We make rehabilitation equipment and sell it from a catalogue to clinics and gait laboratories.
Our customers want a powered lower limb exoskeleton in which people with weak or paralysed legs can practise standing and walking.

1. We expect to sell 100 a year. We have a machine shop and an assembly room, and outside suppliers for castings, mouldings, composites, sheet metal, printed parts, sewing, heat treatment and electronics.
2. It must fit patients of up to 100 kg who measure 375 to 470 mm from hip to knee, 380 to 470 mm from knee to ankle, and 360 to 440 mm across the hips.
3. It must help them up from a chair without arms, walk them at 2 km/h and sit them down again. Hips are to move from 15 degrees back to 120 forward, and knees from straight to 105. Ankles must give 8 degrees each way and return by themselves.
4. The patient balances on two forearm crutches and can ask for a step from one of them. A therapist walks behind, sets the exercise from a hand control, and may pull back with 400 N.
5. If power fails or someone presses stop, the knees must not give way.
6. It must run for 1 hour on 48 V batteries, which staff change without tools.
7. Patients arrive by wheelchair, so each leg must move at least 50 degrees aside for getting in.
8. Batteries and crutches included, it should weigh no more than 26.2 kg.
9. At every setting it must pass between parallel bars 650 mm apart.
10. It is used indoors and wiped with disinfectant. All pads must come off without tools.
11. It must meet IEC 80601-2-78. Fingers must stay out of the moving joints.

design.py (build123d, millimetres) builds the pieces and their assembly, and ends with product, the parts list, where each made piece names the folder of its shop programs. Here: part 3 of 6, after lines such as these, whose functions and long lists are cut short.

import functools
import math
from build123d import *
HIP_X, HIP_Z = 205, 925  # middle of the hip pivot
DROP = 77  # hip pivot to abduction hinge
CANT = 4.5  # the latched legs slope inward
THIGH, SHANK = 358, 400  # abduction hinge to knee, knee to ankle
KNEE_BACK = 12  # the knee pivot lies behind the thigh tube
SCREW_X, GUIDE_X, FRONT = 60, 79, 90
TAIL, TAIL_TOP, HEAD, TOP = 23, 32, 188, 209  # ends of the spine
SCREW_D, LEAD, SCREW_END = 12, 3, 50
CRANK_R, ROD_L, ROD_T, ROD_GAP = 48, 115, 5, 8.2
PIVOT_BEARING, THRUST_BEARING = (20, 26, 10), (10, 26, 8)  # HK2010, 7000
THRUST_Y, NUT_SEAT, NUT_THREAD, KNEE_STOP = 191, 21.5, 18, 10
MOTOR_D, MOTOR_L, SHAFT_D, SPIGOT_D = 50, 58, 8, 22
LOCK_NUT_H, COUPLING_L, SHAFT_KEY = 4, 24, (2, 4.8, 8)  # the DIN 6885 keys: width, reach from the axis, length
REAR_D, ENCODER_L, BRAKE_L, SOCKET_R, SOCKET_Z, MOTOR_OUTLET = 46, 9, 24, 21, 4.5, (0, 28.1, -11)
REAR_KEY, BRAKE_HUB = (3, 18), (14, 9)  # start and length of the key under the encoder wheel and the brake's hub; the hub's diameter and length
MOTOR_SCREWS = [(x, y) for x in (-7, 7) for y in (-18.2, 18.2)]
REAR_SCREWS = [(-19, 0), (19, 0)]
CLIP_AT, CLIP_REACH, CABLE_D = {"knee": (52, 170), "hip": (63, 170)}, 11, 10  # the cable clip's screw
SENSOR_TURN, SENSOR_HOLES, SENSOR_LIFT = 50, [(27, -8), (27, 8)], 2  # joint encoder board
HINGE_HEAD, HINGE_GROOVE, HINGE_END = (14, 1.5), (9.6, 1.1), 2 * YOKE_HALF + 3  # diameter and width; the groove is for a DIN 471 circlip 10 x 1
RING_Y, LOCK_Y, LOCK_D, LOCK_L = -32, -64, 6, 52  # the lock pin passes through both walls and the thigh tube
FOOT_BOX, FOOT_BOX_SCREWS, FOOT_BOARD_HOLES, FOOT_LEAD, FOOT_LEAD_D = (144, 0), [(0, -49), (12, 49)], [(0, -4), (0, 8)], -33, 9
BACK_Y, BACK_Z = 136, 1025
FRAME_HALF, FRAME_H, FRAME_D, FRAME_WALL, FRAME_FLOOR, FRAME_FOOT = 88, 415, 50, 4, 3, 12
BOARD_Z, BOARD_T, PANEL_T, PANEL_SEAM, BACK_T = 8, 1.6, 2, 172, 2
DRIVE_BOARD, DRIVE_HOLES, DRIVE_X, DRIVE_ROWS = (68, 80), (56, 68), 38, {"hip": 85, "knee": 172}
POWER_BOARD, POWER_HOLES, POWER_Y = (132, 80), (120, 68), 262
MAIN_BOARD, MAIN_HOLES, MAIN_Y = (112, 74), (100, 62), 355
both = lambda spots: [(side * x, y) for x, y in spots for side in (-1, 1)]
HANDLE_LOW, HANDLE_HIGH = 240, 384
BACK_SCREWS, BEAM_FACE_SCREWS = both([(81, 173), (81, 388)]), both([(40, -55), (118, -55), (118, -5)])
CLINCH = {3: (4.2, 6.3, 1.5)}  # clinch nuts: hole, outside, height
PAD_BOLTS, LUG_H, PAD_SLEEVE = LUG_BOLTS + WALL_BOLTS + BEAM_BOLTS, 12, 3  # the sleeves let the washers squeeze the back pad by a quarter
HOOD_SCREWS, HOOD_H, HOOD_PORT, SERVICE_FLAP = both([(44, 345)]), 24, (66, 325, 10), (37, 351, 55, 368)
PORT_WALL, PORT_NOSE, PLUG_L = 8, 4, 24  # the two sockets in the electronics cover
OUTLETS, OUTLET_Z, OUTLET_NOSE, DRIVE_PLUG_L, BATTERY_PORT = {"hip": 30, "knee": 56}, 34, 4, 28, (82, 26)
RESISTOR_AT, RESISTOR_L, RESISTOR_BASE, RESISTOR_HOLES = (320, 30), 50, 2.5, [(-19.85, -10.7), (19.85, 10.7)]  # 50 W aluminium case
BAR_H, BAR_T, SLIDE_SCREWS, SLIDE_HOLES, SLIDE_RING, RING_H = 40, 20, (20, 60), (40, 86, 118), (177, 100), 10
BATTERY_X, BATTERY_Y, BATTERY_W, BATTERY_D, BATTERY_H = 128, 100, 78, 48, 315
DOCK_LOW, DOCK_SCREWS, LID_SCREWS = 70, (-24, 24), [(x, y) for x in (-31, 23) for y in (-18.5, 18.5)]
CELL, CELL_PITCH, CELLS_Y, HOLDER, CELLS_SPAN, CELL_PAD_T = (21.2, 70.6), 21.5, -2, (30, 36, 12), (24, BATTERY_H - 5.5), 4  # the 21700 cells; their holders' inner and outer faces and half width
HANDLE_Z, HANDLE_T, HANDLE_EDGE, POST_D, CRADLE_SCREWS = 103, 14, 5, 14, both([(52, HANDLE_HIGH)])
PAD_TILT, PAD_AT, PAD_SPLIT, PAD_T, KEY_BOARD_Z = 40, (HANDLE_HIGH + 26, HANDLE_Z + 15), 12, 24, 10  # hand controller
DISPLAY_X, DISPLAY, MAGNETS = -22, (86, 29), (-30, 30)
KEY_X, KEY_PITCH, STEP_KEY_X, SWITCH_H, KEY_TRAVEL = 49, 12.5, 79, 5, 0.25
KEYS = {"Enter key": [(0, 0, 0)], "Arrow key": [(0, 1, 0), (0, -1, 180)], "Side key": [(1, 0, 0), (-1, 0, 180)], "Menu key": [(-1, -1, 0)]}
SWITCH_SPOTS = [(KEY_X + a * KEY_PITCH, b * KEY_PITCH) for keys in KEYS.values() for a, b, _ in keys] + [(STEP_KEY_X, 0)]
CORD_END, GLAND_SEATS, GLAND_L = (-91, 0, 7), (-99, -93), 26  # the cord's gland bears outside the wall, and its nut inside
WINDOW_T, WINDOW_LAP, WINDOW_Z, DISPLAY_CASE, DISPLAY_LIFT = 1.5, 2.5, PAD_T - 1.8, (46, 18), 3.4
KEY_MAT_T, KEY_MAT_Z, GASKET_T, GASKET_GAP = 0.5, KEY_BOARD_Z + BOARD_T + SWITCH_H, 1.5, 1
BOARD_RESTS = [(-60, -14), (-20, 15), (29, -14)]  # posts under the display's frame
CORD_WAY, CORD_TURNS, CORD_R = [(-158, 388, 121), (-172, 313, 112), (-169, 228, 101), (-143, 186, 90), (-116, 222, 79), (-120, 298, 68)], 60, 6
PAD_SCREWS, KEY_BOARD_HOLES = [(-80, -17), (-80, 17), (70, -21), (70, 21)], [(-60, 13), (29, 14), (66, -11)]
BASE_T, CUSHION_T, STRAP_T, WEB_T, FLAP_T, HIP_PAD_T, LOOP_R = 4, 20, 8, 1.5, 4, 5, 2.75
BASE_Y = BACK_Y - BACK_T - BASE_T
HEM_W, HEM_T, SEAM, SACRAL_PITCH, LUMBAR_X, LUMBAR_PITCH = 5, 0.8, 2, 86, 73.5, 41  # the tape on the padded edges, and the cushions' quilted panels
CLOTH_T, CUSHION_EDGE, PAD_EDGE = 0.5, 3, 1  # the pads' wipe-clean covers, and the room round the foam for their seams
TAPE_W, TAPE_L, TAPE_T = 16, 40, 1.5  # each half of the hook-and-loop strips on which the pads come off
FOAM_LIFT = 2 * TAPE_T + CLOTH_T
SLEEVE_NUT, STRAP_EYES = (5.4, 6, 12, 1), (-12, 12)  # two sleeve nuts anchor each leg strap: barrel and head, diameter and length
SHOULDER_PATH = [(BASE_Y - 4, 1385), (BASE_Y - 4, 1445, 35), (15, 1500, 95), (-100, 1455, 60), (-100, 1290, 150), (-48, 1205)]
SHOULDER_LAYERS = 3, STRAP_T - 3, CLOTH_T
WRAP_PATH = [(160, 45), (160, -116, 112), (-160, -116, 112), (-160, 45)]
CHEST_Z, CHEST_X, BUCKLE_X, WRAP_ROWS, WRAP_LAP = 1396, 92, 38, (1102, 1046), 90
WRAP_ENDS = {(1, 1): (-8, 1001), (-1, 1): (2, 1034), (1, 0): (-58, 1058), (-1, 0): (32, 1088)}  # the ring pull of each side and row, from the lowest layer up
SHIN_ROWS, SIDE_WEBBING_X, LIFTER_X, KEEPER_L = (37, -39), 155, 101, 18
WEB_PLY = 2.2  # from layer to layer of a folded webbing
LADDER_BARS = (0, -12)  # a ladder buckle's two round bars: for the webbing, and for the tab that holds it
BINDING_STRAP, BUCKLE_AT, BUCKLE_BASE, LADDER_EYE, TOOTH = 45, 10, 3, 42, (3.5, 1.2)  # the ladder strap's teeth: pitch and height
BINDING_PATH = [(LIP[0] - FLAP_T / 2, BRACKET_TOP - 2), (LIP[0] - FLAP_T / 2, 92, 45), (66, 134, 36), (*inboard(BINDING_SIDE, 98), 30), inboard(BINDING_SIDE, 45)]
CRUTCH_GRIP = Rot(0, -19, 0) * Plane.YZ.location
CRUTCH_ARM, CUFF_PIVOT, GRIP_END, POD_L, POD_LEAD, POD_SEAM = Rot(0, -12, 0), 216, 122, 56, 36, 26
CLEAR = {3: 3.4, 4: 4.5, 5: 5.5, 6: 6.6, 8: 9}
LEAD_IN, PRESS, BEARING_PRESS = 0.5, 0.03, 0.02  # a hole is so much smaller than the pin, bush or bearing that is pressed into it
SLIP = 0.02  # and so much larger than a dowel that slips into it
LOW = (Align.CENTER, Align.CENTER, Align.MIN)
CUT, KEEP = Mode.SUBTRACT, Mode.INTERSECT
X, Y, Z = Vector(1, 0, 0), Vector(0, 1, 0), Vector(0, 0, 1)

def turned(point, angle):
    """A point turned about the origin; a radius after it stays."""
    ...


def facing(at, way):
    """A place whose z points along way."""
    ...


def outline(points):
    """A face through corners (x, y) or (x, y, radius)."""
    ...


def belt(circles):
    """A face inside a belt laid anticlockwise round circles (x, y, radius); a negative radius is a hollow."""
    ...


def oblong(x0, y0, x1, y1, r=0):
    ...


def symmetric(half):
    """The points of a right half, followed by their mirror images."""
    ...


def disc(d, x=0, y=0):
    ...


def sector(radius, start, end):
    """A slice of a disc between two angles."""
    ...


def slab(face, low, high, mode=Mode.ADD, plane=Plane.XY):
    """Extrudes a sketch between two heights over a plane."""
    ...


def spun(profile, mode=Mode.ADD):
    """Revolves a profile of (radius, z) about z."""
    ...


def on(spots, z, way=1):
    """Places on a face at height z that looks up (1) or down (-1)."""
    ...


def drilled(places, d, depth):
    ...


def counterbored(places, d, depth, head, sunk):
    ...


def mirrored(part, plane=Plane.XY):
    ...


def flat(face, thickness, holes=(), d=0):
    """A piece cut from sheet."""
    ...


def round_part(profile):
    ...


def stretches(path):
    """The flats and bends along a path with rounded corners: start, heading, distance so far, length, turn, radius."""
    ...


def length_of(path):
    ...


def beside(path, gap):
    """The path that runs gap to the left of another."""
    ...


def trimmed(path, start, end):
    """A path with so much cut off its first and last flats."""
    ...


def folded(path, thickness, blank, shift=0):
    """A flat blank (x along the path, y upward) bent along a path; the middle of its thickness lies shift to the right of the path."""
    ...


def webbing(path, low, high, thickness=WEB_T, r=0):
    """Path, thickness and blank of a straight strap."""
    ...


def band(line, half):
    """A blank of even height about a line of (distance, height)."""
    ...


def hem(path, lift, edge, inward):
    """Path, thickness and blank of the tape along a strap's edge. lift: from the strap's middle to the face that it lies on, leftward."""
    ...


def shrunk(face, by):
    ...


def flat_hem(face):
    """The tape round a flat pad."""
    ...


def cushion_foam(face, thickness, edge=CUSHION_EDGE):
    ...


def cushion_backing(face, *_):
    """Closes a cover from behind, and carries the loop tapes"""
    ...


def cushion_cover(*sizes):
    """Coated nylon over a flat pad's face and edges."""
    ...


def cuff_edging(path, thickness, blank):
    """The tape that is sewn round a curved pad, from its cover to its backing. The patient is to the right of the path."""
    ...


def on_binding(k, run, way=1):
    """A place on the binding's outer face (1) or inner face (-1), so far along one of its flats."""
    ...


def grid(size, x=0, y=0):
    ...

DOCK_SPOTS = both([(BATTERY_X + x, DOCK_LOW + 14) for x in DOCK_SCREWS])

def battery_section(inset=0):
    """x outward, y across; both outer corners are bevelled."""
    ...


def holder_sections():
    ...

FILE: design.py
def make_cell_pad():
    """Squeezed by a quarter between the cells' holders and the case's roof"""
    return flat(oblong(-HOLDER[1], CELLS_Y - HOLDER[2], HOLDER[1], CELLS_Y + HOLDER[2], 1), CELL_PAD_T)


def make_battery_lid():
    """The cells' holders stand on its two posts."""
    with BuildPart() as lid:
        slab(battery_section(), 0, 3)
        for section in holder_sections():
            slab(section, 3, CELLS_SPAN[0])
        chamfer(lid.edges().group_by(Axis.Z)[-1], LEAD_IN)
        slab(oblong(-8.2, -4.5, 8.2, 4.5), 0, 3, CUT)
        drilled(on(LID_SCREWS, 3), 3.2, 3)
    return lid.part


def make_battery_dock():
    """A cup for the battery's foot, with the socket in its floor"""
    low = DOCK_LOW - BATTERY_Y
    with BuildPart() as dock:
        loft([Pos(0, 0, low) * oblong(-40, -26, 30, 26, 4), Pos(0, 0, -8) * oblong(-40, -26, 41.5, 26, 4), Pos(0, 0, 10) * oblong(-40, -26, 41.5, 26, 4)], ruled=True)
        slab(battery_section(-0.3) + oblong(-45, -22, 0, 22), 0, 10, CUT)
        slab(oblong(-45, -12, 16, 12), low + 2, -3, CUT)
        slab(oblong(-8, -4.25, 8, 4.25), -4, 0, CUT)
        drilled(on(LID_SCREWS, 0), 7, 3.5)
        drilled([facing((x, side * 26, low + 14), Y * side) for x in DOCK_SCREWS for side in (1, -1)], 2.3, 12)
    return dock.part


def make_battery_latch():
    """A turn button over the battery's top"""
    return flat(belt([(0, 0, 6.5), (24, 0, 5)]), 3, [(0, 0)], CLEAR[4])


# ======== Hand controller

def pad_outline(inset=0):
    return belt([(-68, 0, 28 - inset), (0, -625, -600 - inset), (69, 0, 28 - inset), (0, 625, -600 - inset)])


def key_shape(name, grow=0):
    if name == "Enter key":
        return outline([turned((6 + grow * 1.15, 0, 2 + grow), 30 + 60 * k) for k in range(6)])
    if name == "Arrow key":
        return outline([(-5 - grow, -4 - grow, 1.5), (5 + grow, -4 - grow, 1.5), (5 + grow, 1.5 + grow / 2, 2), (0, 6.5 + grow * 1.4, 2), (-5 - grow, 1.5 + grow / 2, 2)])
    if name == "Side key":
        return outline([(-4.5 - grow, -6 - grow, 1.5), (5 + grow, -6 - grow, 5.8), (5 + grow, 6 + grow, 5.8), (-4.5 - grow, 6 + grow, 1.5)])
    return disc((9 if name == "Menu key" else 10) + 2 * grow)


def key_places(name):
    return [Pos(STEP_KEY_X, 0)] if name == "Step key" else [Pos(KEY_X + a * KEY_PITCH, b * KEY_PITCH) * Rot(0, 0, turn) for a, b, turn in KEYS[name]]


def key_cap(name):
    """Caught under the shell by its flange; its stem presses the switch through the key mat."""
    with BuildPart() as key:
        slab(key_shape(name), -3.1, 2)
        fillet(key.edges().group_by(Axis.Z)[-1], 1.2)
        slab(key_shape(name, 0.8), -4.1, -3.1)
        slab(disc(4), KEY_MAT_Z + KEY_MAT_T - PAD_T, -4.1)
    return key.part


def make_enter_key():
    return key_cap("Enter key")


def make_arrow_key():
    return key_cap("Arrow key")


def make_side_key():
    return key_cap("Side key")


def make_menu_key():
    return key_cap("Menu key")


def make_step_key():
    return key_cap("Step key")


def key_field():
    half = [(26.5, 22, 3), (62, 22, 3), (67, 15, 3), (89, 12, 4)]
    return outline([(x, -y, r) for x, y, r in half] + half[::-1])


def display_opening(grow=0):
    w, h = DISPLAY[0] / 2 + grow, DISPLAY[1] / 2 + grow
    return oblong(DISPLAY_X - w, -h, DISPLAY_X + w, h, 2 + grow)


def make_display_window():
    """Bonded all round on a ledge of the front shell, clear of the display."""
    return flat(display_opening(WINDOW_LAP), WINDOW_T)


def make_key_mat():
    """An unbroken skin between the keys and their switches, squeezed by a fifth between the front shell and the frame"""
    return flat(key_field(), KEY_MAT_T)


def make_controller_gasket():
    """Closed-cell foam, squeezed by a third when the shells' screw posts meet"""
    return flat(pad_outline() - pad_outline(2.2), GASKET_T)


def make_controller_frame():
    """Stands on the key board, and carries the display's rim and the key mat"""
    (w, h), middle = DISPLAY_CASE, Pos(DISPLAY_X, 0)
    with BuildPart() as frame:
        slab(middle * (oblong(-w, -h, w + 4, h) - oblong(3 - w, 2 - h, w - 3, h - 2) - oblong(-20, -h, 20, 0)), 0, DISPLAY_LIFT)
        slab(key_field(), 0, SWITCH_H)
        for x, y in SWITCH_SPOTS:
            slab(oblong(x - 5, y - 4.5, x + 5, y + 4.5, 1), 0, SWITCH_H, CUT)
        drilled(on(KEY_BOARD_HOLES[1:], 0, -1), 6, 2.6)
    return frame.part


def make_controller_front():
    with BuildPart() as shell:
        slab(pad_outline(), PAD_SPLIT + GASKET_GAP, PAD_T)
        fillet(shell.edges().group_by(Axis.Z)[-1], 5)
        add(facing((GLAND_SEATS[0] + 2, 0, PAD_T - 4.5), X) * round_part([(0, 0), (6, 0, 1.5), (6, 17, 5), (0, 17)]))  # the hump over the cord's entry
        slab(pad_outline(2.2), PAD_SPLIT, PAD_T - 3, CUT)
        slab(shrunk(key_field(), -1.5), KEY_MAT_Z - 1, PAD_T - 3)
        slab(shrunk(key_field(), -0.25), PAD_SPLIT, KEY_MAT_Z + 0.8 * KEY_MAT_T, CUT)  # seat of the key mat and the frame
        slab(display_opening(), PAD_SPLIT, PAD_T, CUT)
        slab(display_opening(WINDOW_LAP + 0.2), WINDOW_Z, PAD_T, CUT)
        with BuildSketch(Plane((STEP_KEY_X, 0, PAD_T))):  # the rim that guards the step key
            Ellipse(11.5, 16.5)
        extrude(amount=2)
        fillet(shell.edges().group_by(Axis.Z)[-1], 0.8)
        with BuildSketch(Plane((STEP_KEY_X, 0, PAD_T + 2))):
            Ellipse(10, 15)
        with BuildSketch(Plane((STEP_KEY_X, 0, PAD_T - 1.2))):
            Ellipse(7, 9)
        loft(mode=CUT)
        for name in (*KEYS, "Step key"):
            for place in key_places(name):
                slab(place * key_shape(name, 0.25), PAD_SPLIT, PAD_T, CUT)
                slab(place * key_shape(name, 1.3), PAD_SPLIT, PAD_T - 3, CUT)
        slab(oblong(KEY_X - KEY_PITCH, -16, KEY_X + KEY_PITCH, 16, 3), PAD_SPLIT, PAD_T - 3, CUT)  # one room for the clustered keys' flanges
        for x, y in PAD_SCREWS:
            slab(disc(6.5, x, y), PAD_SPLIT, PAD_T - 2)
        drilled(on(PAD_SCREWS, PAD_SPLIT, -1), 2.3, 8.5)
    return shell.part


def make_controller_back():
    with BuildPart() as shell:
        slab(pad_outline(), 0, PAD_SPLIT)
        fillet(shell.edges().group_by(Axis.Z)[0], 4)
        slab(pad_outline(2.2), 2.5, PAD_SPLIT, CUT)
        slab(disc(13, *CORD_END[1:]) & oblong(-7, 0, 7, PAD_SPLIT), *GLAND_SEATS, plane=Plane.YZ)
        slab(oblong(GLAND_SEATS[1], -4, GLAND_SEATS[1] + 9, 4), 1.8, 3, CUT)  # room for the gland's nut
        for spots, d, top in ((PAD_SCREWS, 9, PAD_SPLIT), (KEY_BOARD_HOLES + BOARD_RESTS, 6.5, KEY_BOARD_Z), ([(x, 0) for x in MAGNETS], 10, 4.5)):
            for x, y in spots:
                slab(disc(d, x, y), 2, top)
        counterbored(on(PAD_SCREWS, 0, -1), 3.2, PAD_SPLIT, 6, PAD_SPLIT - 2.5)
        drilled(on(KEY_BOARD_HOLES, KEY_BOARD_Z), 2.3, 8.5)
        drilled(on([(x, 0) for x in MAGNETS], 0, -1), 6.1, 3)
        drilled([facing((GLAND_SEATS[0], *CORD_END[1:]), -X)], 8.2, GLAND_SEATS[1] - GLAND_SEATS[0])
    return shell.part


PAD = Pos(0, *PAD_AT) * Rot(-PAD_TILT, 0, 0)


def make_controller_cradle():
    """A sloping seat with a lip and two magnets, on the handle's top bar."""
    seat = [(p.Y, p.Z) for p in ((PAD * Pos(0, y, z)).position for y, z in ((-31.2, -6), (-31.2, 8), (-28.2, 8), (-28.2, 0), (16, 0), (16, -6)))]
    bar, top = HANDLE_HIGH, HANDLE_Z + HANDLE_T
    with BuildPart() as cradle:
        slab(outline(seat), -40, 40, plane=Plane.YZ)
        slab(outline([(bar - 7, top), (bar + 20, top), (bar + 1, top + 16)]), -40, 40, plane=Plane.YZ)
        slab(oblong(-59, bar - 7, 59, bar + 7, 5), top, top + 4)
        drilled(on(CRADLE_SCREWS, top + 4), CLEAR[4], 4)
        drilled([PAD * Pos(x, 0) for x in MAGNETS], 6.1, 3)
    return cradle.part


# ======== Boards

def board(size, holes):
    return flat(oblong(-size[0] / 2, -size[1] / 2, size[0] / 2, size[1] / 2, 2), BOARD_T, holes, 3.2)


def make_servo_board():
    return board(DRIVE_BOARD, grid(DRIVE_HOLES))


def make_power_board():
    return board(POWER_BOARD, grid(POWER_HOLES))


def make_main_board():
    return board(MAIN_BOARD, grid(MAIN_HOLES))


def make_encoder_board():
    return flat(oblong(-12, -12, 40, 12, 2), BOARD_T, SENSOR_HOLES, 3.2)


def make_foot_board():
    return flat(oblong(-11, -18, 11, 26, 2), BOARD_T, FOOT_BOARD_HOLES, 3.2)


def make_key_board():
    return flat(outline([(-70, -19, 2), (60, -19, 2), (66, -15.5, 2), (86, -12, 2), (86, 12, 2), (66, 15.5, 2), (60, 19, 2), (-70, 19, 2)]), BOARD_T, KEY_BOARD_HOLES, 3.2)


# ======== Harness

def back_pad_outline():
    return outline(symmetric([(140, -85, 25), (140, 0, 20), (150, 60, 20), (168, 90, 20), (166, 170, 60), (148, 285, 120), (LIFTER_X + 17, FRAME_H, 6)]))


def make_back_pad():
    """The quilted base that the straps are sewn to and the cushions hook on."""
    return flat(back_pad_outline(), BASE_T, BACK_SCREWS + BEAM_FACE_SCREWS + DOCK_SPOTS + PAD_BOLTS, 8.5)


def make_back_pad_edging():
    """Folded round one side of the back pad, above the wrap."""
    face, side = back_pad_outline(), oblong(LIFTER_X, 135, 200, FRAME_H - 6)
    with BuildPart() as edging:
        slab((shrunk(face, -HEM_T) - shrunk(face, HEM_W)) & side, -HEM_T, BASE_T + HEM_T)
        slab(face, 0, BASE_T, CUT)
    return edging.part


def spine_cushion_sizes():
    return oblong(-48, 30, 48, 352, 14), CUSHION_T


def make_spine_cushion():
    return cushion_foam(*spine_cushion_sizes())


def make_spine_cushion_cover():
    return cushion_cover(*spine_cushion_sizes())


def make_spine_cushion_backing():
    return cushion_backing(*spine_cushion_sizes())


def side_cushion_sizes():
    return outline([(54, 142, 10), (138, 142, 10), (134, 275, 80), (96, 352, 12), (54, 352, 10)]), CUSHION_T


def make_side_cushion():
    return cushion_foam(*side_cushion_sizes())


def make_side_cushion_cover_left():
    return cushion_cover(*side_cushion_sizes())


def make_side_cushion_cover_right():
    return mirrored(make_side_cushion_cover_left(), Plane.YZ)


def make_side_cushion_backing():
    return cushion_backing(*side_cushion_sizes())


def lumbar_cushion_sizes():
    return oblong((SEAM - LUMBAR_PITCH) / 2, 30, (LUMBAR_PITCH - SEAM) / 2, 136, 10), CUSHION_T + 5


def make_lumbar_cushion():
    return cushion_foam(*lumbar_cushion_sizes())


def make_lumbar_cushion_cover():
    return cushion_cover(*lumbar_cushion_sizes())


def make_lumbar_cushion_backing():
    return cushion_backing(*lumbar_cushion_sizes())


def sacral_cushion_sizes():
    return oblong((SEAM - SACRAL_PITCH) / 2, -68, (SACRAL_PITCH - SEAM) / 2, 24, 12), CUSHION_T


def make_sacral_cushion():
    return cushion_foam(*sacral_cushion_sizes())


def make_sacral_cushion_cover():
    return cushion_cover(*sacral_cushion_sizes())


def make_sacral_cushion_backing():
    return cushion_backing(*sacral_cushion_sizes())


def back_flap_outline():
    return outline(symmetric([(130, -165, 44), (130, -72, 20)]))


def make_lower_back_flap():
    return flat(back_flap_outline(), FLAP_T)


def make_back_flap_hem():
    return flat_hem(back_flap_outline())


def shoulder_outline(length):
    edge = [(0, 22, 5), (0.3, 72, 400), (0.61, 77, 300), (1, 141, 8), (1, 169, 8), (0.77, 163, 300), (0.58, 134, 300), (0.3, 128, 400), (0, 78, 5)]
    return outline([(share * length, x, r) for share, x, r in edge])


def shoulder_strap_sheet(layer=0):
    """The strap's webbing (0), the foam under it (1) or the foam's cover (2)."""
    path = beside(SHOULDER_PATH, sum(SHOULDER_LAYERS[:layer]) + (SHOULDER_LAYERS[layer] - STRAP_T) / 2)
    return path, SHOULDER_LAYERS[layer], shoulder_outline(length_of(path))


def piping_sheet():
    """The cord along which the chest strap slides."""
    path = beside(trimmed(SHOULDER_PATH[2:], 62, 56), -(STRAP_T + 3) / 2)
    middle = [(0, CHEST_X + 3), (135, CHEST_X - 3, 250), (length_of(path), 137)]
    return path, 3, band(middle, 3)


def buckle_seat(lifter=False):
    """A ladder buckle's place on the shoulder strap, in the side view: where its middle bar stands, the way its nose points, and the way out of the strap."""
    start, heading, _, length, *_ = stretches(SHOULDER_PATH)[2 if lifter else -1]
    out = heading.cross(Z)
    return start + heading * (24 if lifter else length - 20) + out * STRAP_T / 2, -heading if lifter else heading, out


def threaded(seat, lead, tail):
    """A webbing's way in under the buckle's nose, round its middle bar, and out again on top of itself."""
    (at, ahead, out), r = seat, LOOP_R
    way = [(lead, 0, 30), (-r, 0, 2.7), (-r, 2 * r, 2.7), (3, 2 * r, 5), (11, WEB_PLY, 6), (tail[0], WEB_PLY, *tail[1:])]
    return [(*tuple(at + ahead * u + out * (v + WEB_T / 2))[:2], *radius) for u, v, *radius in way]


def side_webbing_sheet():
    """From the back pad, under the arm and through the shoulder strap's buckle; its tail cinches it."""
    return webbing([(BASE_Y - WEB_T / 2, 1126), (BASE_Y - WEB_T / 2, 1150, 6), *threaded(buckle_seat(), 39, (62,))], -12.5, 12.5)


def lifter_sheet():
    """From the top of the back pad, through the buckle on the shoulder, and back over the frame, where its tail hangs down."""
    pad, rear, top = BASE_Y + BASE_T + WEB_T / 2, BACK_Y + FRAME_D + 6, BACK_Z + FRAME_H
    return webbing([(pad, top - 14), (pad, top + 3, 3), *threaded(buckle_seat(True), 32, (26, 12)), (rear, top + 14, 14), (rear, 1370)], -12.5, 12.5)


def wrap_flap_edges(layer):
    """Path, lower and upper edge of the two stiffened flaps that close over the belly: 0 the inner, 1 the outer."""
    path = beside(WRAP_PATH, layer * FLAP_T)
    path = [path[0], path[1], (-WRAP_LAP / 2, path[2][1])] if layer == 0 else [path[3], path[2], (WRAP_LAP / 2, path[1][1])]
    end = length_of(path)
    return path, [(0, 1018), (140, 998, 300), (end - 45, 966, 120), (end, 978)], [(0, 1150), (28, 1150, 20), (128, 1135, 500), (end, 1137)]


def wrap_flap_sheet(layer):
    path, lower, upper = wrap_flap_edges(layer)
    return path, FLAP_T, outline(lower + upper[::-1])


def flap_hem_sheet(layer, upper):
    """The inner flap's tape ends where the outer flap covers it."""
    path, *edges = wrap_flap_edges(layer)
    edge = edges[upper]
    if layer == 0:
        stop, k = length_of(path) - WRAP_LAP - 1, 2 if upper else 1
        (s0, z0, *_), (s1, z1, *_) = edge[k:k + 2]
        edge = [*edge[:k + 1], (stop, z0 + (z1 - z0) * (stop - s0) / (s1 - s0))]
    return hem(path, FLAP_T / 2 * (1 - 2 * layer), edge, 1 - 2 * upper)


def wrap_strap_sheet(side, row):
    """From the back pad, over the flap, to its ring pull."""
    lift = FLAP_T * 1.5 + WEB_T * (list(WRAP_ENDS).index((side, row)) + 0.5)
    (x, z), high = WRAP_ENDS[side, row], WRAP_ROWS[row]
    edge, front = WRAP_PATH[0][0] + (FLAP_T + WEB_T) / 2 + FLAP_T * (side < 0), WRAP_PATH[1][1] - lift
    path = [(side * 135, BASE_Y - WEB_T / 2), (side * 152, BASE_Y - WEB_T / 2, 8), (side * edge, 95, 30), (side * edge, front, edge - 48), (x, front)]
    end = length_of(path)
    return path, WEB_T, outline([(0, high - 21), (end - 170, high - 21, 300), (end, z - 21), (end, z + 21), (end - 170, high + 21, 300), (0, high + 21)])


@functools.cache
def make_shoulder_strap_left():
    return folded(*shoulder_strap_sheet())


def make_shoulder_strap_right():
    return mirrored(make_shoulder_strap_left())


@functools.cache
def make_shoulder_pad_left():
    return folded(*shoulder_strap_sheet(True))


def make_shoulder_pad_right():
    return mirrored(make_shoulder_pad_left())


@functools.cache
def make_shoulder_pad_cover_left():
    return folded(*shoulder_strap_sheet(2))


def make_shoulder_pad_cover_right():
    return mirrored(make_shoulder_pad_cover_left())


@functools.cache
def make_shoulder_edging_left():
    """It leaves the strap's face bare where the back pad and the buckle lie on it."""
    path = beside(SHOULDER_PATH, CLOTH_T / 2)
    blank = Pos(PAD_EDGE, 0) * shrunk(shoulder_outline(length_of(path)), -PAD_EDGE)
    path = trimmed(path, -PAD_EDGE, -PAD_EDGE)
    tape = cuff_edging(path, STRAP_T, blank)
    bare = [folded(*webbing(run, 0, 200, 2), STRAP_T / 2 + 1) for run in (trimmed(SHOULDER_PATH[:2], -5, 0), trimmed(SHOULDER_PATH[-2:], 55, -5))]
    with BuildPart() as edging:
        add(tape)
        add(bare, mode=CUT)
    return edging.part


def make_shoulder_edging_right():
    return mirrored(make_shoulder_edging_left())


@functools.cache
def make_strap_piping_left():
    return folded(*piping_sheet())


def make_strap_piping_right():
    return mirrored(make_strap_piping_left())


def make_strap_keeper():
    """A tab across the shoulder strap, above the piping."""
    return flat(oblong(-KEEPER_L / 2, -25, KEEPER_L / 2, 25), WEB_T)


def make_side_webbing():
    return folded(*side_webbing_sheet())


def make_lifter_strap():
    return folded(*lifter_sheet())


def make_wrap_flap_left():
    return folded(*wrap_flap_sheet(0))


def make_wrap_flap_right():
    return folded(*wrap_flap_sheet(1))


def make_upper_flap_hem_left():
    return folded(*flap_hem_sheet(0, True))


def make_lower_flap_hem_left():
    return folded(*flap_hem_sheet(0, False))


def make_upper_flap_hem_right():
    return folded(*flap_hem_sheet(1, True))


def make_lower_flap_hem_right():
    return folded(*flap_hem_sheet(1, False))


def make_upper_wrap_strap_left():
    return folded(*wrap_strap_sheet(1, 0))


def make_lower_wrap_strap_left():
    return folded(*wrap_strap_sheet(1, 1))


def make_upper_wrap_strap_right():
    return folded(*wrap_strap_sheet(-1, 0))


def make_lower_wrap_strap_right():
    return folded(*wrap_strap_sheet(-1, 1))


def ring_loop_sheet():
    """Folded round the bar of a ring pull or a ladder buckle, and sewn down on the strap."""
    r = LOOP_R
    return webbing([(-23, -r), (r, -r, 2.7), (r, r, 2.7), (-3, r, 5), (-11, WEB_PLY - r, 6), (-22, WEB_PLY - r)], -10, 10)


def make_ring_loop():
    return folded(*ring_loop_sheet())

def make_chest_strap_long():
    return flat(oblong(-CHEST_X, -9, BUCKLE_X - 20, 9), WEB_T)


def make_chest_strap_short():
    return flat(oblong(BUCKLE_X + 10, -9, CHEST_X, 9), WEB_T)


def make_chest_strap_tail():
    return flat(outline([(-46, 6), (-64, -40, 80), (-68, -162), (-50, -162), (-46, -42, 62), (-27, 6)]), WEB_T)


def make_crutch_pod():
    """Holds the step button on the end of the right grip."""
    with BuildPart() as pod:
        slab(oblong(-19, -22, 19, 18, 11), 0, POD_L)
        fillet(pod.edges().group_by(Axis.Z)[-1], 4)
        slab(oblong(-20, -23, 20, 19) - oblong(-18.3, -21.3, 18.3, 17.3, 10.3), POD_SEAM, POD_SEAM + 1, CUT)
        drilled(on([(0, 0)], 0, -1), 22.1, POD_L - 3)
        drilled(on([(0, 0)], POD_L), 16.2, 4)
        drilled([facing((0, -22, POD_LEAD), -Y)], 6, 16)
    return pod.part


# ======== Bought parts

def make_screw(kind, d, length):
    """Cap, button, countersunk, tapping, key or thumb screw."""
    r, tip = d / 2, min(0.12 * d, 0.6)
    shank = [(0, -length), (r - tip, -length), (r, tip - length)]
    cap = {3: 2.75, 4: 3.5, 5: 4.25, 6: 5, 8: 6.5}.get(d)
    profile = {"Cap": lambda: shank + [(r, 0), (cap, 0), (cap, 0.9 * d), (0.9 * cap, d), (0, d)],
               "Button": lambda: shank + [(r, 0), (0.95 * d, 0), (0.95 * d, 0.08 * d), (0.85 * d, 0.24 * d), (0.42 * d, 0.55 * d), (0, 0.55 * d)],
               "Countersunk": lambda: shank + [(r, -0.62 * d), (1.12 * d, 0), (0, 0)],
               "Tapping": lambda: [(0, -length), (0.3, -length), (r, 2.3 - length), (r, 0), (2.75, 0), (2.75, 1.4), (1.8, 2.4), (0, 2.4)],
               "Key": lambda: [(0, -length), (2, -length), (2, 3 - length), (r, 3 - length), (r, 0), (0, 0)],
               "Thumb": lambda: shank + [(r, 0), (1.6 * d, 0), (1.7 * d, 0.1 * d), (1.7 * d, 0.9 * d), (1.6 * d, d), (0, d)]}[kind]()
    with BuildPart() as screw:
        spun(profile)
        with BuildSketch(Plane.XY.offset(profile[-1][1])):
            RegularPolygon((0.46 if kind == "Cap" else 0.33) * d, 6)
        extrude(amount=-0.45 * d, mode=CUT)
    return screw.part


def make_clamp_lever():
    """Its arm can be lifted and set anew, so that it hangs down when the screw is tight"""
    with BuildPart() as lever:
        spun([(0, -25), (3.4, -25), (4, -24.4), (4, 0), (7, 0), (8, 12), (8, 32), (0, 32)])
        slab(belt([(0, 0, 9), (0, -58, 5)]), 22, 31)
    return lever.part


def make_rotation_lock_pin():
    r = LOCK_D / 2 - 0.02
    return round_part([(0, -LOCK_L), (r - 0.6, -LOCK_L), (r, 1 - LOCK_L), (r, 0), (5.5, 0), (5.5, 7, 2), (10, 9), (10, 12), (3, 12), (3, 15), (0, 15)])


def make_dowel(d, length):
    return round_part([(0, 0), (d / 2 - 0.4, 0), (d / 2, 0.6), (d / 2, length - 0.6), (d / 2 - 0.4, length), (0, length)])


def make_nut(d, flats, height):
    with BuildPart() as nut:
        with BuildSketch():
            RegularPolygon(flats / 2, 6, major_radius=False)
            Circle(d / 2, mode=CUT)
        extrude(amount=height)
    return nut.part


def make_sleeve_nut():
    barrel, length, head, height = SLEEVE_NUT
    return round_part([(2, -height), (head / 2, -height, 0.6), (head / 2, 0), (barrel / 2, 0), (barrel / 2, length - 0.3), (barrel / 2 - 0.3, length), (2, length)])


def make_tape_strip():
    return flat(oblong(-TAPE_L / 2, -TAPE_W / 2, TAPE_L / 2, TAPE_W / 2), TAPE_T)


def make_clinch_nut(d):
    hole, outside, height = CLINCH[d]
    shank = (hole + PRESS) / 2
    return round_part([(d / 2, -1.9), (shank, -1.9), (shank, 0), (outside / 2, 0), (outside / 2, height), (d / 2, height)])


def eased_ring(bore, outside, width):
    r, ease = bore / 2, 0.4
    return round_part([(r, ease), (r + ease, 0), (outside / 2, 0), (outside / 2, width), (r + ease, width), (r, width - ease)])


def make_inner_ring(bore, outside, width):
    return eased_ring(bore, bore + 0.32 * (outside - bore), width)


def make_outer_ring(bore, outside, width):
    r, inside = outside / 2, (bore + 0.32 * (outside - bore)) / 2 + 0.05
    return round_part([(inside, 0), (r - 0.3, 0), (r, 0.3), (r, width - 0.3), (r - 0.3, width), (inside, width)])


def make_flanged_bush(bore, outside, length, flange):
    """ISO 3547; it stands on its flange's back, and its length includes the flange."""
    r, wall = bore / 2 + 0.02, (outside - bore) / 2
    return round_part([(r, -wall, 1.2 * wall), (flange / 2, -wall), (flange / 2, 0), ((outside + PRESS) / 2, 0), ((outside + PRESS) / 2, length - wall), (r, length - wall)])


def shaft_key(start, length=SHAFT_KEY[2]):
    width, reach, _ = SHAFT_KEY
    slab(oblong(-width / 2, start, width / 2, start + length, 0.95), 0, reach, plane=Plane.YZ)


def keyway(length):
    slab(oblong(0, -SHAFT_KEY[0] / 2, SHAFT_KEY[1] + 0.2, SHAFT_KEY[0] / 2), 0, length, CUT)


def make_ball_screw():
    """With its machined end: collar, bearing journal, thread and keyed stub."""
    r, journal, stub = SCREW_D / 2, THRUST_BEARING[0] / 2, THRUST_Y + 2 * THRUST_BEARING[2] + LOCK_NUT_H + 0.5
    with BuildPart() as screw:
        spun([(0, SCREW_END), (r - 1, SCREW_END), (r, SCREW_END + 1), (r, HEAD), (7, HEAD), (7, THRUST_Y), (journal, THRUST_Y), (journal, stub), (SHAFT_D / 2, stub), (SHAFT_D / 2, stub + 10), (0, stub + 10)])
        shaft_key(stub + 1)
    return screw.part


def make_ball_nut():
    with BuildPart() as nut:
        spun([(6.05, -6), (NUT_THREAD / 2, -6), (NUT_THREAD / 2, 0), (12, 0), (12, 14.5), (11.5, 15), (8, 15), (8, 14), (6.05, 14)])
        slab(oblong(-13, -11, 13, 11), -6, 15, KEEP)  # spanner flats
    return nut.part


def make_lock_nut():
    with BuildPart() as nut:
        spun([(5, 0), (7, 0), (9, 1.2), (9, LOCK_NUT_H), (5, LOCK_NUT_H)])
        with PolarLocations(9, 4):
            Box(4, 3, 2 * LOCK_NUT_H, mode=CUT)
    return nut.part


def make_shaft_circlip():
    """DIN 471 10 x 1; it thins toward its two lugs."""
    r = HINGE_GROOVE[0] / 2
    blank = (disc(2 * r + 2.9, 0, 0.35) + oblong(-4.2, -2 * r, 4.2, 0)) & disc(2 * r + 6.6)
    return flat(blank - [disc(2 * r), oblong(-1.2, -2 * r, 1.2, 0), *(disc(1.5, *p) for p in both([(2.7, -6)]))], 1)


def make_slot_nut():
    """Its long side lies against the resistor's case, which keeps it from turning."""
    return flat(oblong(-5, -3, 5, 3, 0.3) - disc(3), 2.4)


def make_coupling():
    """Jaw coupling with keyed clamp hubs; its jaws still drive if the spider fails."""
    r, hub = SHAFT_D / 2, 7
    with BuildPart() as coupling:
        spun([(r, 0), (10, 0), (10, hub), (9.5, hub), (9.5, COUPLING_L - hub), (10, COUPLING_L - hub), (10, COUPLING_L), (r, COUPLING_L)])
        keyway(COUPLING_L)
        drilled([facing((-6.7, 10, z), Y) for z in (4, COUPLING_L - 4)], 2, 6)  # the clamp screws' sockets
    return coupling.part


def make_motor_stator():
    with BuildPart() as case:
        r = MOTOR_D / 2
        spun([(4.05, -2), (SPIGOT_D / 2 - 0.02, -2), (SPIGOT_D / 2 - 0.02, 0), (r, 0), (r, MOTOR_L - 1.5), (r - 1.5, MOTOR_L), (4.05, MOTOR_L), (4.05, MOTOR_L - 10), (14, MOTOR_L - 10), (14, 11), (4.05, 11)])
        slab(outline([(24, 2), (25.3, 2), (25.3, -11), (31, -11), (31, -5.5), (28.8, 0), (28.8, 12), (24, 12)]), -6, 6, plane=Plane.YZ)  # MR30 socket
        drilled(on(MOTOR_SCREWS, 0, -1), 4, 9)
        drilled(on(REAR_SCREWS, MOTOR_L), 3, 8.5)
    return case.part


def make_motor_rotor():
    r, end = SHAFT_D / 2, MOTOR_L + ENCODER_L + 14
    with BuildPart() as rotor:
        spun([(0, -12.5), (r, -12.5), (r, 11.1), (13.5, 11.1), (13.5, MOTOR_L - 10.1), (r, MOTOR_L - 10.1), (r, end), (0, end)])
        shaft_key(-11.5)
        shaft_key(MOTOR_L + REAR_KEY[0], REAR_KEY[1])
    return rotor.part


def keyed_disc(d, thickness, length):
    """The encoder's wheel or the brake's disc: the key carries its torque, and retaining compound keeps it in place, so that no press load goes through the motor's bearings"""
    r, hub = SHAFT_D / 2 + SLIP, BRAKE_HUB[0] / 2
    with BuildPart() as wheel:
        spun([(r, 0.3), (r + 0.3, 0), (hub, 0), (hub, length), (r, length)])
        slab(disc(d) - disc(2 * hub), 0, thickness)
        keyway(length)
    return wheel.part


def rear_unit(length, low, high, socket):
    """Case of the motor's encoder or brake, with its socket and room for the disc that turns in it."""
    bore = BRAKE_HUB[0] / 2 + 0.5
    with BuildPart() as case:
        spun([(bore, 0), (REAR_D / 2, 0), (REAR_D / 2, length - 0.6), (REAR_D / 2 - 0.6, length), (bore, length), (bore, high), (16, high), (16, low), (bore, low)])
        slab(oblong(-socket / 2, SOCKET_R - 4.5, socket / 2, REAR_D), SOCKET_Z - 2.4, SOCKET_Z + 2.4, CUT)  # JST GH 5 or PH 2
        counterbored(on(REAR_SCREWS, length), 3.2, length, 5.8, 4 if length > 10 else 0.01)
    return case.part


def make_p_clip():
    """Its screw stands at the origin; the cable runs along y."""
    r = CABLE_D / 2
    with BuildPart() as clip:
        slab(disc(2 * r + 2.4, CLIP_REACH, r + 1.7) + oblong(-4, 0, CLIP_REACH, 2), -4.5, 4.5, plane=Plane.XZ)
        slab(disc(2 * r, CLIP_REACH, r + 1.7), -5, 5, CUT, Plane.XZ)
        drilled(on([(0, 0)], 2), CLEAR[3], 2)
    return clip.part


def make_cable_ring():
    with BuildPart() as eye:
        spun([(0, -6), (3, -6), (3, 0), (5, 0), (5, 1.5), (1.5, 3), (0, 3)])
        with Locations(Location((0, 0, RING_H), (90, 0, 0))):
            Torus(CABLE_D / 2 + 2, 2)
    return eye.part


def make_drive_socket():
    """Goes in from inside the tub, with its leads on; its nut is outside."""
    return round_part([(0, -18), (7.5, -18), (7.5, -FRAME_WALL - 2), (10, -FRAME_WALL - 2), (10, -FRAME_WALL), (8, -FRAME_WALL), (8, OUTLET_NOSE), (6, OUTLET_NOSE), (6, -7), (0, -7)])


def make_drive_plug():
    return round_part([(0, -10), (5.6, -10), (6, -9.5), (6, 0), (8, 0), (8, 15), (7.2, 16), (6.5, DRIVE_PLUG_L), (CABLE_D / 2, DRIVE_PLUG_L), (CABLE_D / 2, 8), (0, 8)])


def make_braking_resistor():
    end = RESISTOR_L / 2
    with BuildPart() as case:
        slab(oblong(-7, 0, 7, 15, 3), -end, end, plane=Plane.YZ)
        for x, y in RESISTOR_HOLES:
            slab(oblong(x - 5, min(y - 3.8, 0), x + 5, max(y + 3.8, 0), 1), 0, RESISTOR_BASE)
        for y in (-3, 0, 3):
            slab(oblong(-end, y - 0.6, end, y + 0.6), 13.5, 15, CUT)
        drilled(on(RESISTOR_HOLES, RESISTOR_BASE), 3.2, RESISTOR_BASE)
    return case.part


def make_grommet():
    return round_part([(4, 1.5), (8, 1.5, 1), (8, 0), (6, 0), (6, -FRAME_WALL), (6.8, -FRAME_WALL), (5.5, -FRAME_WALL - 2), (4, -FRAME_WALL - 2)])


def make_battery_stud():
    return round_part([(0, -4), (2, -4), (2, 0), (2.5, 0), (2.5, 3.2), (4.5, 3.2), (4.5, 4.6), (0, 4.6)])


def make_cell_block():
    """Thirteen 21700 cells between two holders, which cover their ends and strips."""
    near, _, half = HOLDER
    with BuildPart() as block:
        with Locations(*[Location((0, CELLS_Y, CELLS_SPAN[0] + half + CELL_PITCH * k), (0, 90, 0)) for k in range(13)]):
            Cylinder(CELL[0] / 2, CELL[1])
        for section in holder_sections():
            slab(section, *CELLS_SPAN)
        slab(oblong(-near, CELLS_Y + half - 2, near, CELLS_Y + half), CELLS_SPAN[0], 200)
    return block.part


def make_protection_board():
    """With the pack's fuse and its plug; it hangs on the cells' holders, clear of the lid."""
    back = CELLS_Y + HOLDER[2]
    with BuildPart() as unit:
        slab(oblong(-23, back, 23, back + 4), 20, 200)
        slab(oblong(-20, -8, 20, back + 4), 3.5, 20)
        slab(oblong(-8, -4.3, 8, 4.3), 0, 3.5)
        slab(oblong(-7, -3.3, 7, 3.3), 0, 7, CUT)
    return unit.part


def make_battery_socket():
    with BuildPart() as socket:
        slab(oblong(-7.95, -4.2, 7.95, 4.2), -5, 0)
        slab(oblong(-6.95, -3.25, 6.95, 3.25), 0, 7)
    return socket.part


def make_display():
    with BuildPart() as display:
        slab(oblong(-DISPLAY_CASE[0], -DISPLAY_CASE[1], *DISPLAY_CASE), DISPLAY_LIFT, PAD_T - 3.3 - KEY_BOARD_Z - BOARD_T)
        slab(oblong(-10.2, -17.3, 10.2, -14.7), 0, DISPLAY_LIFT)  # pin header
    return display.part


def make_key_switch():
    with BuildPart() as switch:
        slab(oblong(-3, -3, 3, 3), 0, 3.5)
        slab(disc(3.6), SWITCH_H - 3 - KEY_TRAVEL, 3.5, CUT)
        for y in (-2.25, 2.25):
            slab(oblong(-4.5, y - 0.35, 4.5, y + 0.35), 0, 0.3)
    return switch.part


def make_push_button(height):
    return round_part([(0, -16), (8, -16), (8, 0), (10.5, 0), (10.5, 1), (8, 1.5), (8, height - 1), (6.5, height), (0, height)])


def make_panel_socket(r):
    return round_part([(0, -14), (4, -14), (4, 0), (6, 0), (6, 2), (4.5, 2), (4.5, PORT_NOSE), (r, PORT_NOSE), (r, -6), (0, -6)])


def make_round_plug(r, bore):
    return round_part([(0, -9), (r - 0.3, -9), (r, -8.5), (r, 0), (4.7, 0), (4.7, 12), (4.2, 13), (3.2, PLUG_L), (bore / 2, PLUG_L), (bore / 2, 6), (0, 6)])


def make_cord_gland():
    ribs = [point for z in range(11, GLAND_L, 4) for point in ((3.2, z - 1), (3.2, z + 1), (4.6, z + 1, 0.8), (4.6, z + 3, 0.8))]
    with BuildPart() as gland:
        spun([(2.2, -8), (4, -8), (4, 0), (5, 0), (5, 10, 1.5), *ribs, (2.5, GLAND_L), (2.5, 10), (2.2, 10)])
        add(Pos(0, 0, 1) * make_nut(8, 11, 3))
    return gland.part


def make_coiled_cord():
    start, end = (PAD * Pos(*CORD_END)).position, Vector(-HOOD_PORT[0] - 10, HOOD_PORT[1], FRAME_D + PANEL_T + HOOD_PORT[2])
    way = Edge.make_spline([start - X * 40, *map(Vector, CORD_WAY), end - X * 24], [-X, X], scale=False)
    points, count = [], 6 * CORD_TURNS
    for k in range(6, count - 5):
        along = way.tangent_at(k / count)
        across = along.cross(Z).normalized()
        reach = CORD_R * min(1, (k - 5) / 4, (count - k - 5) / 4)
        points.append(way.position_at(k / count) + (across * math.cos(k * math.pi / 3) + along.cross(across) * math.sin(k * math.pi / 3)) * reach)
    coil = Edge.make_spline([*(start - X * k for k in range(0, 41, 4)), *points, *(end - X * k for k in range(24, -1, -4))], [-X, X], scale=False)
    with BuildPart() as cord:
        sweep(facing(start, X) * disc(4.4), Wire([coil.trim(k / CORD_TURNS, (k + 2) / CORD_TURNS) for k in range(0, CORD_TURNS, 2)]))
    return cord.part


def make_ring_pull():
    """A D-ring, 36 mm wide inside; its bar lies along y."""
    with BuildPart() as pull:
        sweep(facing((0, 0, 0), Y) * disc(4), outline([(0, -20, 4), (29, -20, 19.9), (29, 20, 19.9), (0, 20, 4)]).outer_wire())
    return pull.part


def make_ladder_buckle():
    """Its nose presses the webbing's tail on the standing part."""
    with BuildPart() as buckle:
        for side in (1, -1):
            slab(oblong(-16, 0, 20, 7.5, 3), side * 13, side * 16, plane=Plane.XZ)
        for x in LADDER_BARS:
            slab(disc(2 * LOOP_R - WEB_T - 0.1, x, LOOP_R + WEB_T / 2), -13, 13, plane=Plane.XZ)
        slab(oblong(13, WEB_T + WEB_PLY, 19, 7.2, 1.5), -13, 13, plane=Plane.XZ)
    return buckle.part


def make_strap_slider():
    with BuildPart() as slider:
        slab(oblong(-9, -12, 9, 12, 3), 0, 3)
        slab(oblong(-6, -9.5, -3.5, 9.5, 1), 0, 3, CUT)
    return slider.part


def make_buckle_socket():
    with BuildPart() as socket:
        slab(oblong(-27, -13, 0, 13, 2.6), 0, 7.5)
        slab(oblong(-19, -11, 0, 11), 1.3, 6.2, CUT)
        for side in (1, -1):
            slab(disc(13, -11.5, side * 15), 0, 7.5, CUT)
        slab(oblong(-24.2, -10.5, -21, 10.5), 0, 7.5, CUT)
    return socket.part


def make_buckle_plug():
    with BuildPart() as plug:
        slab(oblong(0.1, -13, 15, 13, 2.6), 0, 7.5)
        for side in (1, -1):
            slab(outline([(1, side * 8.4), (1, side * 10.7), (-7, side * 10.7), (-7, side * 12.6), (-12, side * 12), (-18, side * 6), (-12, side * 8.4)]), 1.5, 6)
        slab(oblong(9, -10.5, 12.2, 10.5), 0, 7.5, CUT)
    return plug.part


def make_ratchet_buckle():
    """The ladder strap runs between its base and its lever; the pawl stands behind a tooth."""
    root, (_, high) = BUCKLE_BASE + 2, TOOTH
    with BuildPart() as buckle:
        slab(outline([(-9, 0), (9, 0), (12, 10, 2), (24, 15), (23, 17), (-2, 15, 5), (-11, 8, 2)]), -13, 13, plane=Plane.XZ)
        slab(outline([(-14, BUCKLE_BASE), (14, BUCKLE_BASE), (14, root + high + 2), (0, root + high + 0.3), (0, root + 0.1), (-3, root + high + 0.3), (-14, root + high + 2)]), -10.2, 10.2, CUT, Plane.XZ)
        slab(oblong(-12, -10.2, -4, 10.2), BUCKLE_BASE, 17, CUT)
        drilled(on([(0, 0)], BUCKLE_BASE), 4, BUCKLE_BASE)  # M4
    return buckle.part


def make_ladder_strap():
    """From its eye on the inner flap, over the shoe and through the ratchet; the tail lies over the ankle."""
    (pitch, high), lying, lifted = TOOTH, beside(BINDING_PATH, FLAP_T / 2 + 1), beside(BINDING_PATH, FLAP_T / 2 + 1 + BUCKLE_BASE)
    eye, pawl = on_binding(0, LADDER_EYE), on_binding(4, BUCKLE_AT) * Pos(0, 0, BUCKLE_BASE + 1)
    path = [tuple((eye * Pos(-7, 0, 1)).position)[:2], lying[1], lifted[2], (*tuple((pawl * Pos(26, 0)).position)[:2], 36), (150, 119)]
    with BuildPart() as strap:
        add(folded(*webbing(path, -10, 10, 2, 5)))
        for start, heading, _, length, *_ in stretches(path)[4::2]:
            for k in range(int(length / pitch) - 1):
                x = (pawl.position - start).dot(heading) % pitch + k * pitch
                slab(outline([(x, 0.5), (x + pitch - 0.4, 0.5), (x + pitch - 0.4, 1), (x, 1 + high)]), -7, 7, plane=Plane(start, x_dir=heading))
        drilled([eye * Pos(0, 0, 2)], CLEAR[4], 2)
    return strap.part


def make_crutch_frame():
    """Upper tube with its row of holes, the grip's stem, and the forearm tube with its collars and the cuff's pivot knob."""
    with BuildPart() as frame:
        spun([(9.6, -395), (14, -395), (14, -372), (12, -370), (12, -62), (15, -60), (15, 16), (11, 24), (0, 24), (0, -62), (9.6, -62)])
        with Locations(CRUTCH_GRIP):
            Cylinder(11, 150, align=LOW)
        with Locations(CRUTCH_ARM):
            add(round_part([(0, 0), (11, 0), (11, 70), (13, 70), (13, 80), (10, 80), (10, 122), (12, 122), (12, 140), (10, 140), (10, 162), (13, 162), (13, 192), (8, 198), (8, CUFF_PIVOT - 9), (0, CUFF_PIVOT - 9)]))
        with Locations(CRUTCH_ARM * facing((0, 0, CUFF_PIVOT), Y)):
            add(round_part([(0, -15), (15, -15, 9), (15, 15, 9), (0, 15)]))
        counterbored([CRUTCH_ARM * facing((0, side * 15, CUFF_PIVOT), Y * side) for side in (1, -1)], 4, 3.5, 10, 1)  # the pivot screw's heads
        drilled([facing((0, side * 12, -110 - 25 * k), Y * side) for k in range(10) for side in (1, -1)], 6, 4)
        drilled([CRUTCH_ARM * facing((0, side * 10, z), Y * side) for z in (92, 110) for side in (1, -1)], 5, 2)
    return frame.part


def make_crutch_leg():
    return round_part([(8, 10), (9.5, 10), (9.5, 372), (12, 374), (12, 392), (9.5, 394), (9.5, 660), (8, 660)])


def make_crutch_tip():
    return round_part([(0, 0), (18, 0), (21, 4), (20, 14), (14, 30), (13, 50), (9.5, 50), (9.5, 10), (0, 10)])


def make_crutch_grip():
    return round_part([(11, 16), (15, 16), (17.5, 65, 200), (15.5, 112), (18, 118), (17, 122), (11, 122)])


def make_crutch_cuff():
    """Open in front, where a hook tape closes it."""
    with BuildPart() as tape:
        spun([(53, -14), (55.5, -14), (57.6, 14), (55, 14)])
        slab(sector(70, -50, 50), -20, 20, KEEP)
    with BuildPart() as cuff:
        spun([(45, -20, 2), (53, -20, 2), (56, 20, 2), (48, 20, 2)])
        slab(sector(70, -12, 12), -21, 21, CUT)
        add(tape.part)
    return cuff.part


# ======== Putting it together

PLACES, BODIES, JOINS, ORDER = {}, {"torso": []}, [], []
JOINTS, STOPS, LOOPS, COUPLES, SPRINGS, DRIVES, TOOLS = [], [], [], [], [], [], []
NAMED, FRAMES = {}, {}  # copies and places that the wiring refers to
FLIP, UPRIGHT = Rot(180, 0, 0), Rot(-90, 0, 0)
SIDES = {1: "left", -1: "right"}
BACK = Plane((0, BACK_Y, BACK_Z), x_dir=-X, z_dir=Y).location


def spot(frame, *point):
    return (frame * Pos(*point)).position


def way_in(frame, way):
    return spot(frame, *way) - frame.position


def either_way(side, z, thickness):
    """The place of a flat piece at height z; the right side takes the left side's piece, turned over."""
    return Pos(0, 0, z + thickness * (side < 0)) * Rot(0, 90 - 90 * side, 0)


def copy(piece, body, place, **joins):
    """Names one more copy of a piece, and notes its body and what it is joined to."""
    PLACES.setdefault(piece, []).append(place)
    name = f"{piece}-{len(PLACES[piece])}"
    BODIES.setdefault(body, []).append(name)
    JOINS.extend([name, other, how] for how, others in joins.items() for other in ([others] if isinstance(others, str) else others))
    return name


def put(steps, names, way, travel=40):
    steps.append({"put": names, "from": way, "travel": travel} if any("put" in step for step in steps) else {"put": names})


def fit(steps, piece, body, place, way=Z, travel=40, **joins):
    """Puts a copy in; way is in its own coordinates."""
    name = copy(piece, body, place, **joins)
    put(steps, [name], way_in(place, way), travel)
    return name


def sew(steps, piece, body, place, to):
    """Lays a strap round what is there. A closing strap is sewn at one end only and hooks on at the other"""
    name = copy(piece, body, place, sew=to)
    steps.append({"put": [name], "in_place": "wound"})
    return name


def screws(steps, piece, body, places):
    names = [copy(piece, body, place) for place in places]
    put(steps, names, way_in(places[0], Z), float(piece.rpartition("x")[2]) + 2)
    return names


def mount(steps, name, group, way=Z, travel=40, path=None):
    """Puts in what was built aside."""
    steps.append({"group": name, "steps": group})
    if path:
        steps.append({"put": ["@" + name], "path": path})
    else:
        put(steps, ["@" + name], way, travel)


def pad(steps, body, layers, tapes, way, travel=40, **seat):
    """Builds a pad aside on its backing, and sets it on its hook-and-loop strips. A layer is glued or sewn to the one before, or closes the pad by a seam to the backing."""
    group = []
    backing = last = fit(group, layers[0][0], body, layers[0][1])
    for place in tapes:
        put(group, [copy("Hook tape", body, place, **seat), copy("Loop tape", body, place * Pos(0, 0, TAPE_T), sew=backing)], way_in(place, -Z), 10)
    for piece, place, how in layers[1:]:
        last = copy(piece, body, place, **({"sew": backing} if how == "close" else {how: last}))
        put(group, [last], way)
    mount(steps, f"pad on {backing.lower()}", group, way, travel)


def cushion_layers(name, place):
    return [(f"{name} backing", place * Pos(0, 0, FOAM_LIFT - CLOTH_T)), (name, place * Pos(0, 0, FOAM_LIFT), "glue"), (f"{name} cover", place * Pos(0, 0, FOAM_LIFT), "close")]


def cuff_layers(name, place, hand=""):
    return [(f"{name} backing{hand}", place), (name + hand, place, "glue"), (f"{name} cover{hand}", place, "glue"), (f"{name} edging{hand}", place, "close")]


def on_flat(path, k, run, z, lift):
    """A place so far along one of a path's flats, at height z and lift to the right of the path; it faces that way, with x upward."""
    start, heading = stretches(path)[k][:2]
    return Plane(start + heading * run + Z * z + heading.cross(Z) * lift, x_dir=Z, z_dir=heading.cross(Z)).location


def leg_strap(steps, names, body, place, half, seats, wall, screw):
    """A strap with its two hems. Its root is screwed to the cuff; its other end lies on the hook tape, from which it peels."""
    strap = copy(names[0], body, place)
    steps.append({"put": [strap], "in_place": "wound"})
    for way in (1, -1):
        sew(steps, names[1], body, place * Pos(0, 0, way * (half - HEM_W / 2)), strap)
    put(steps, [copy("Sleeve nut", body, seat * Pos(0, 0, -wall - FLAP_T)) for seat in seats], way_in(seats[0], -Z), SLEEVE_NUT[1] + 1)
    screws(steps, screw, body, seats)


def bearing(steps, kind, place, outer, inner, way=Z):
    """outer, inner: the body and the copy that each ring is pressed into or onto."""
    put(steps, [copy(f"{kind} bearing {part} ring", body, place, press=seat) for part, (body, seat) in (("outer", outer), ("inner", inner))], way_in(place, way))


def joint(name, kind, fixed, moving, frame, axis, span=None, **more):
    JOINTS.append({"name": name, "type": kind, "on": fixed, "moves": moving, "at": frame.position, "axis": way_in(frame, axis), **({"range": span} if span else {}), **more})


def stops(name, span, *pairs):
    STOPS.extend({"joint": name, "at": end, "between": pair} for end, pair in zip(span, pairs * 2))


def wrist(angle):
    """Height of the carriage's trunnions at a crank angle."""
    x, y = turned((CRANK_R, 0), angle)
    return y + math.sqrt(ROD_L ** 2 - (SCREW_X - x) ** 2)


def foot_up(side):
    """The knee takes the foot off the floor before the leg is lengthened or the ankle is worked."""
    return {f"{SIDES[side]} knee": 60}


def leg_frame(side):
    return Pos(side * HIP_X, 0, HIP_Z - DROP) * Rot(0, side * CANT, 0)


def shank_frame(side):
    return leg_frame(side) * Pos(0, KNEE_BACK, -THIGH)


def knee_frame(side):
    return shank_frame(side) * Plane((0, 0, 0), x_dir=-Y, z_dir=-X).location


def hip_frame(side):
    return Plane((side * HIP_X, 0, HIP_Z), x_dir=Y, z_dir=X).location
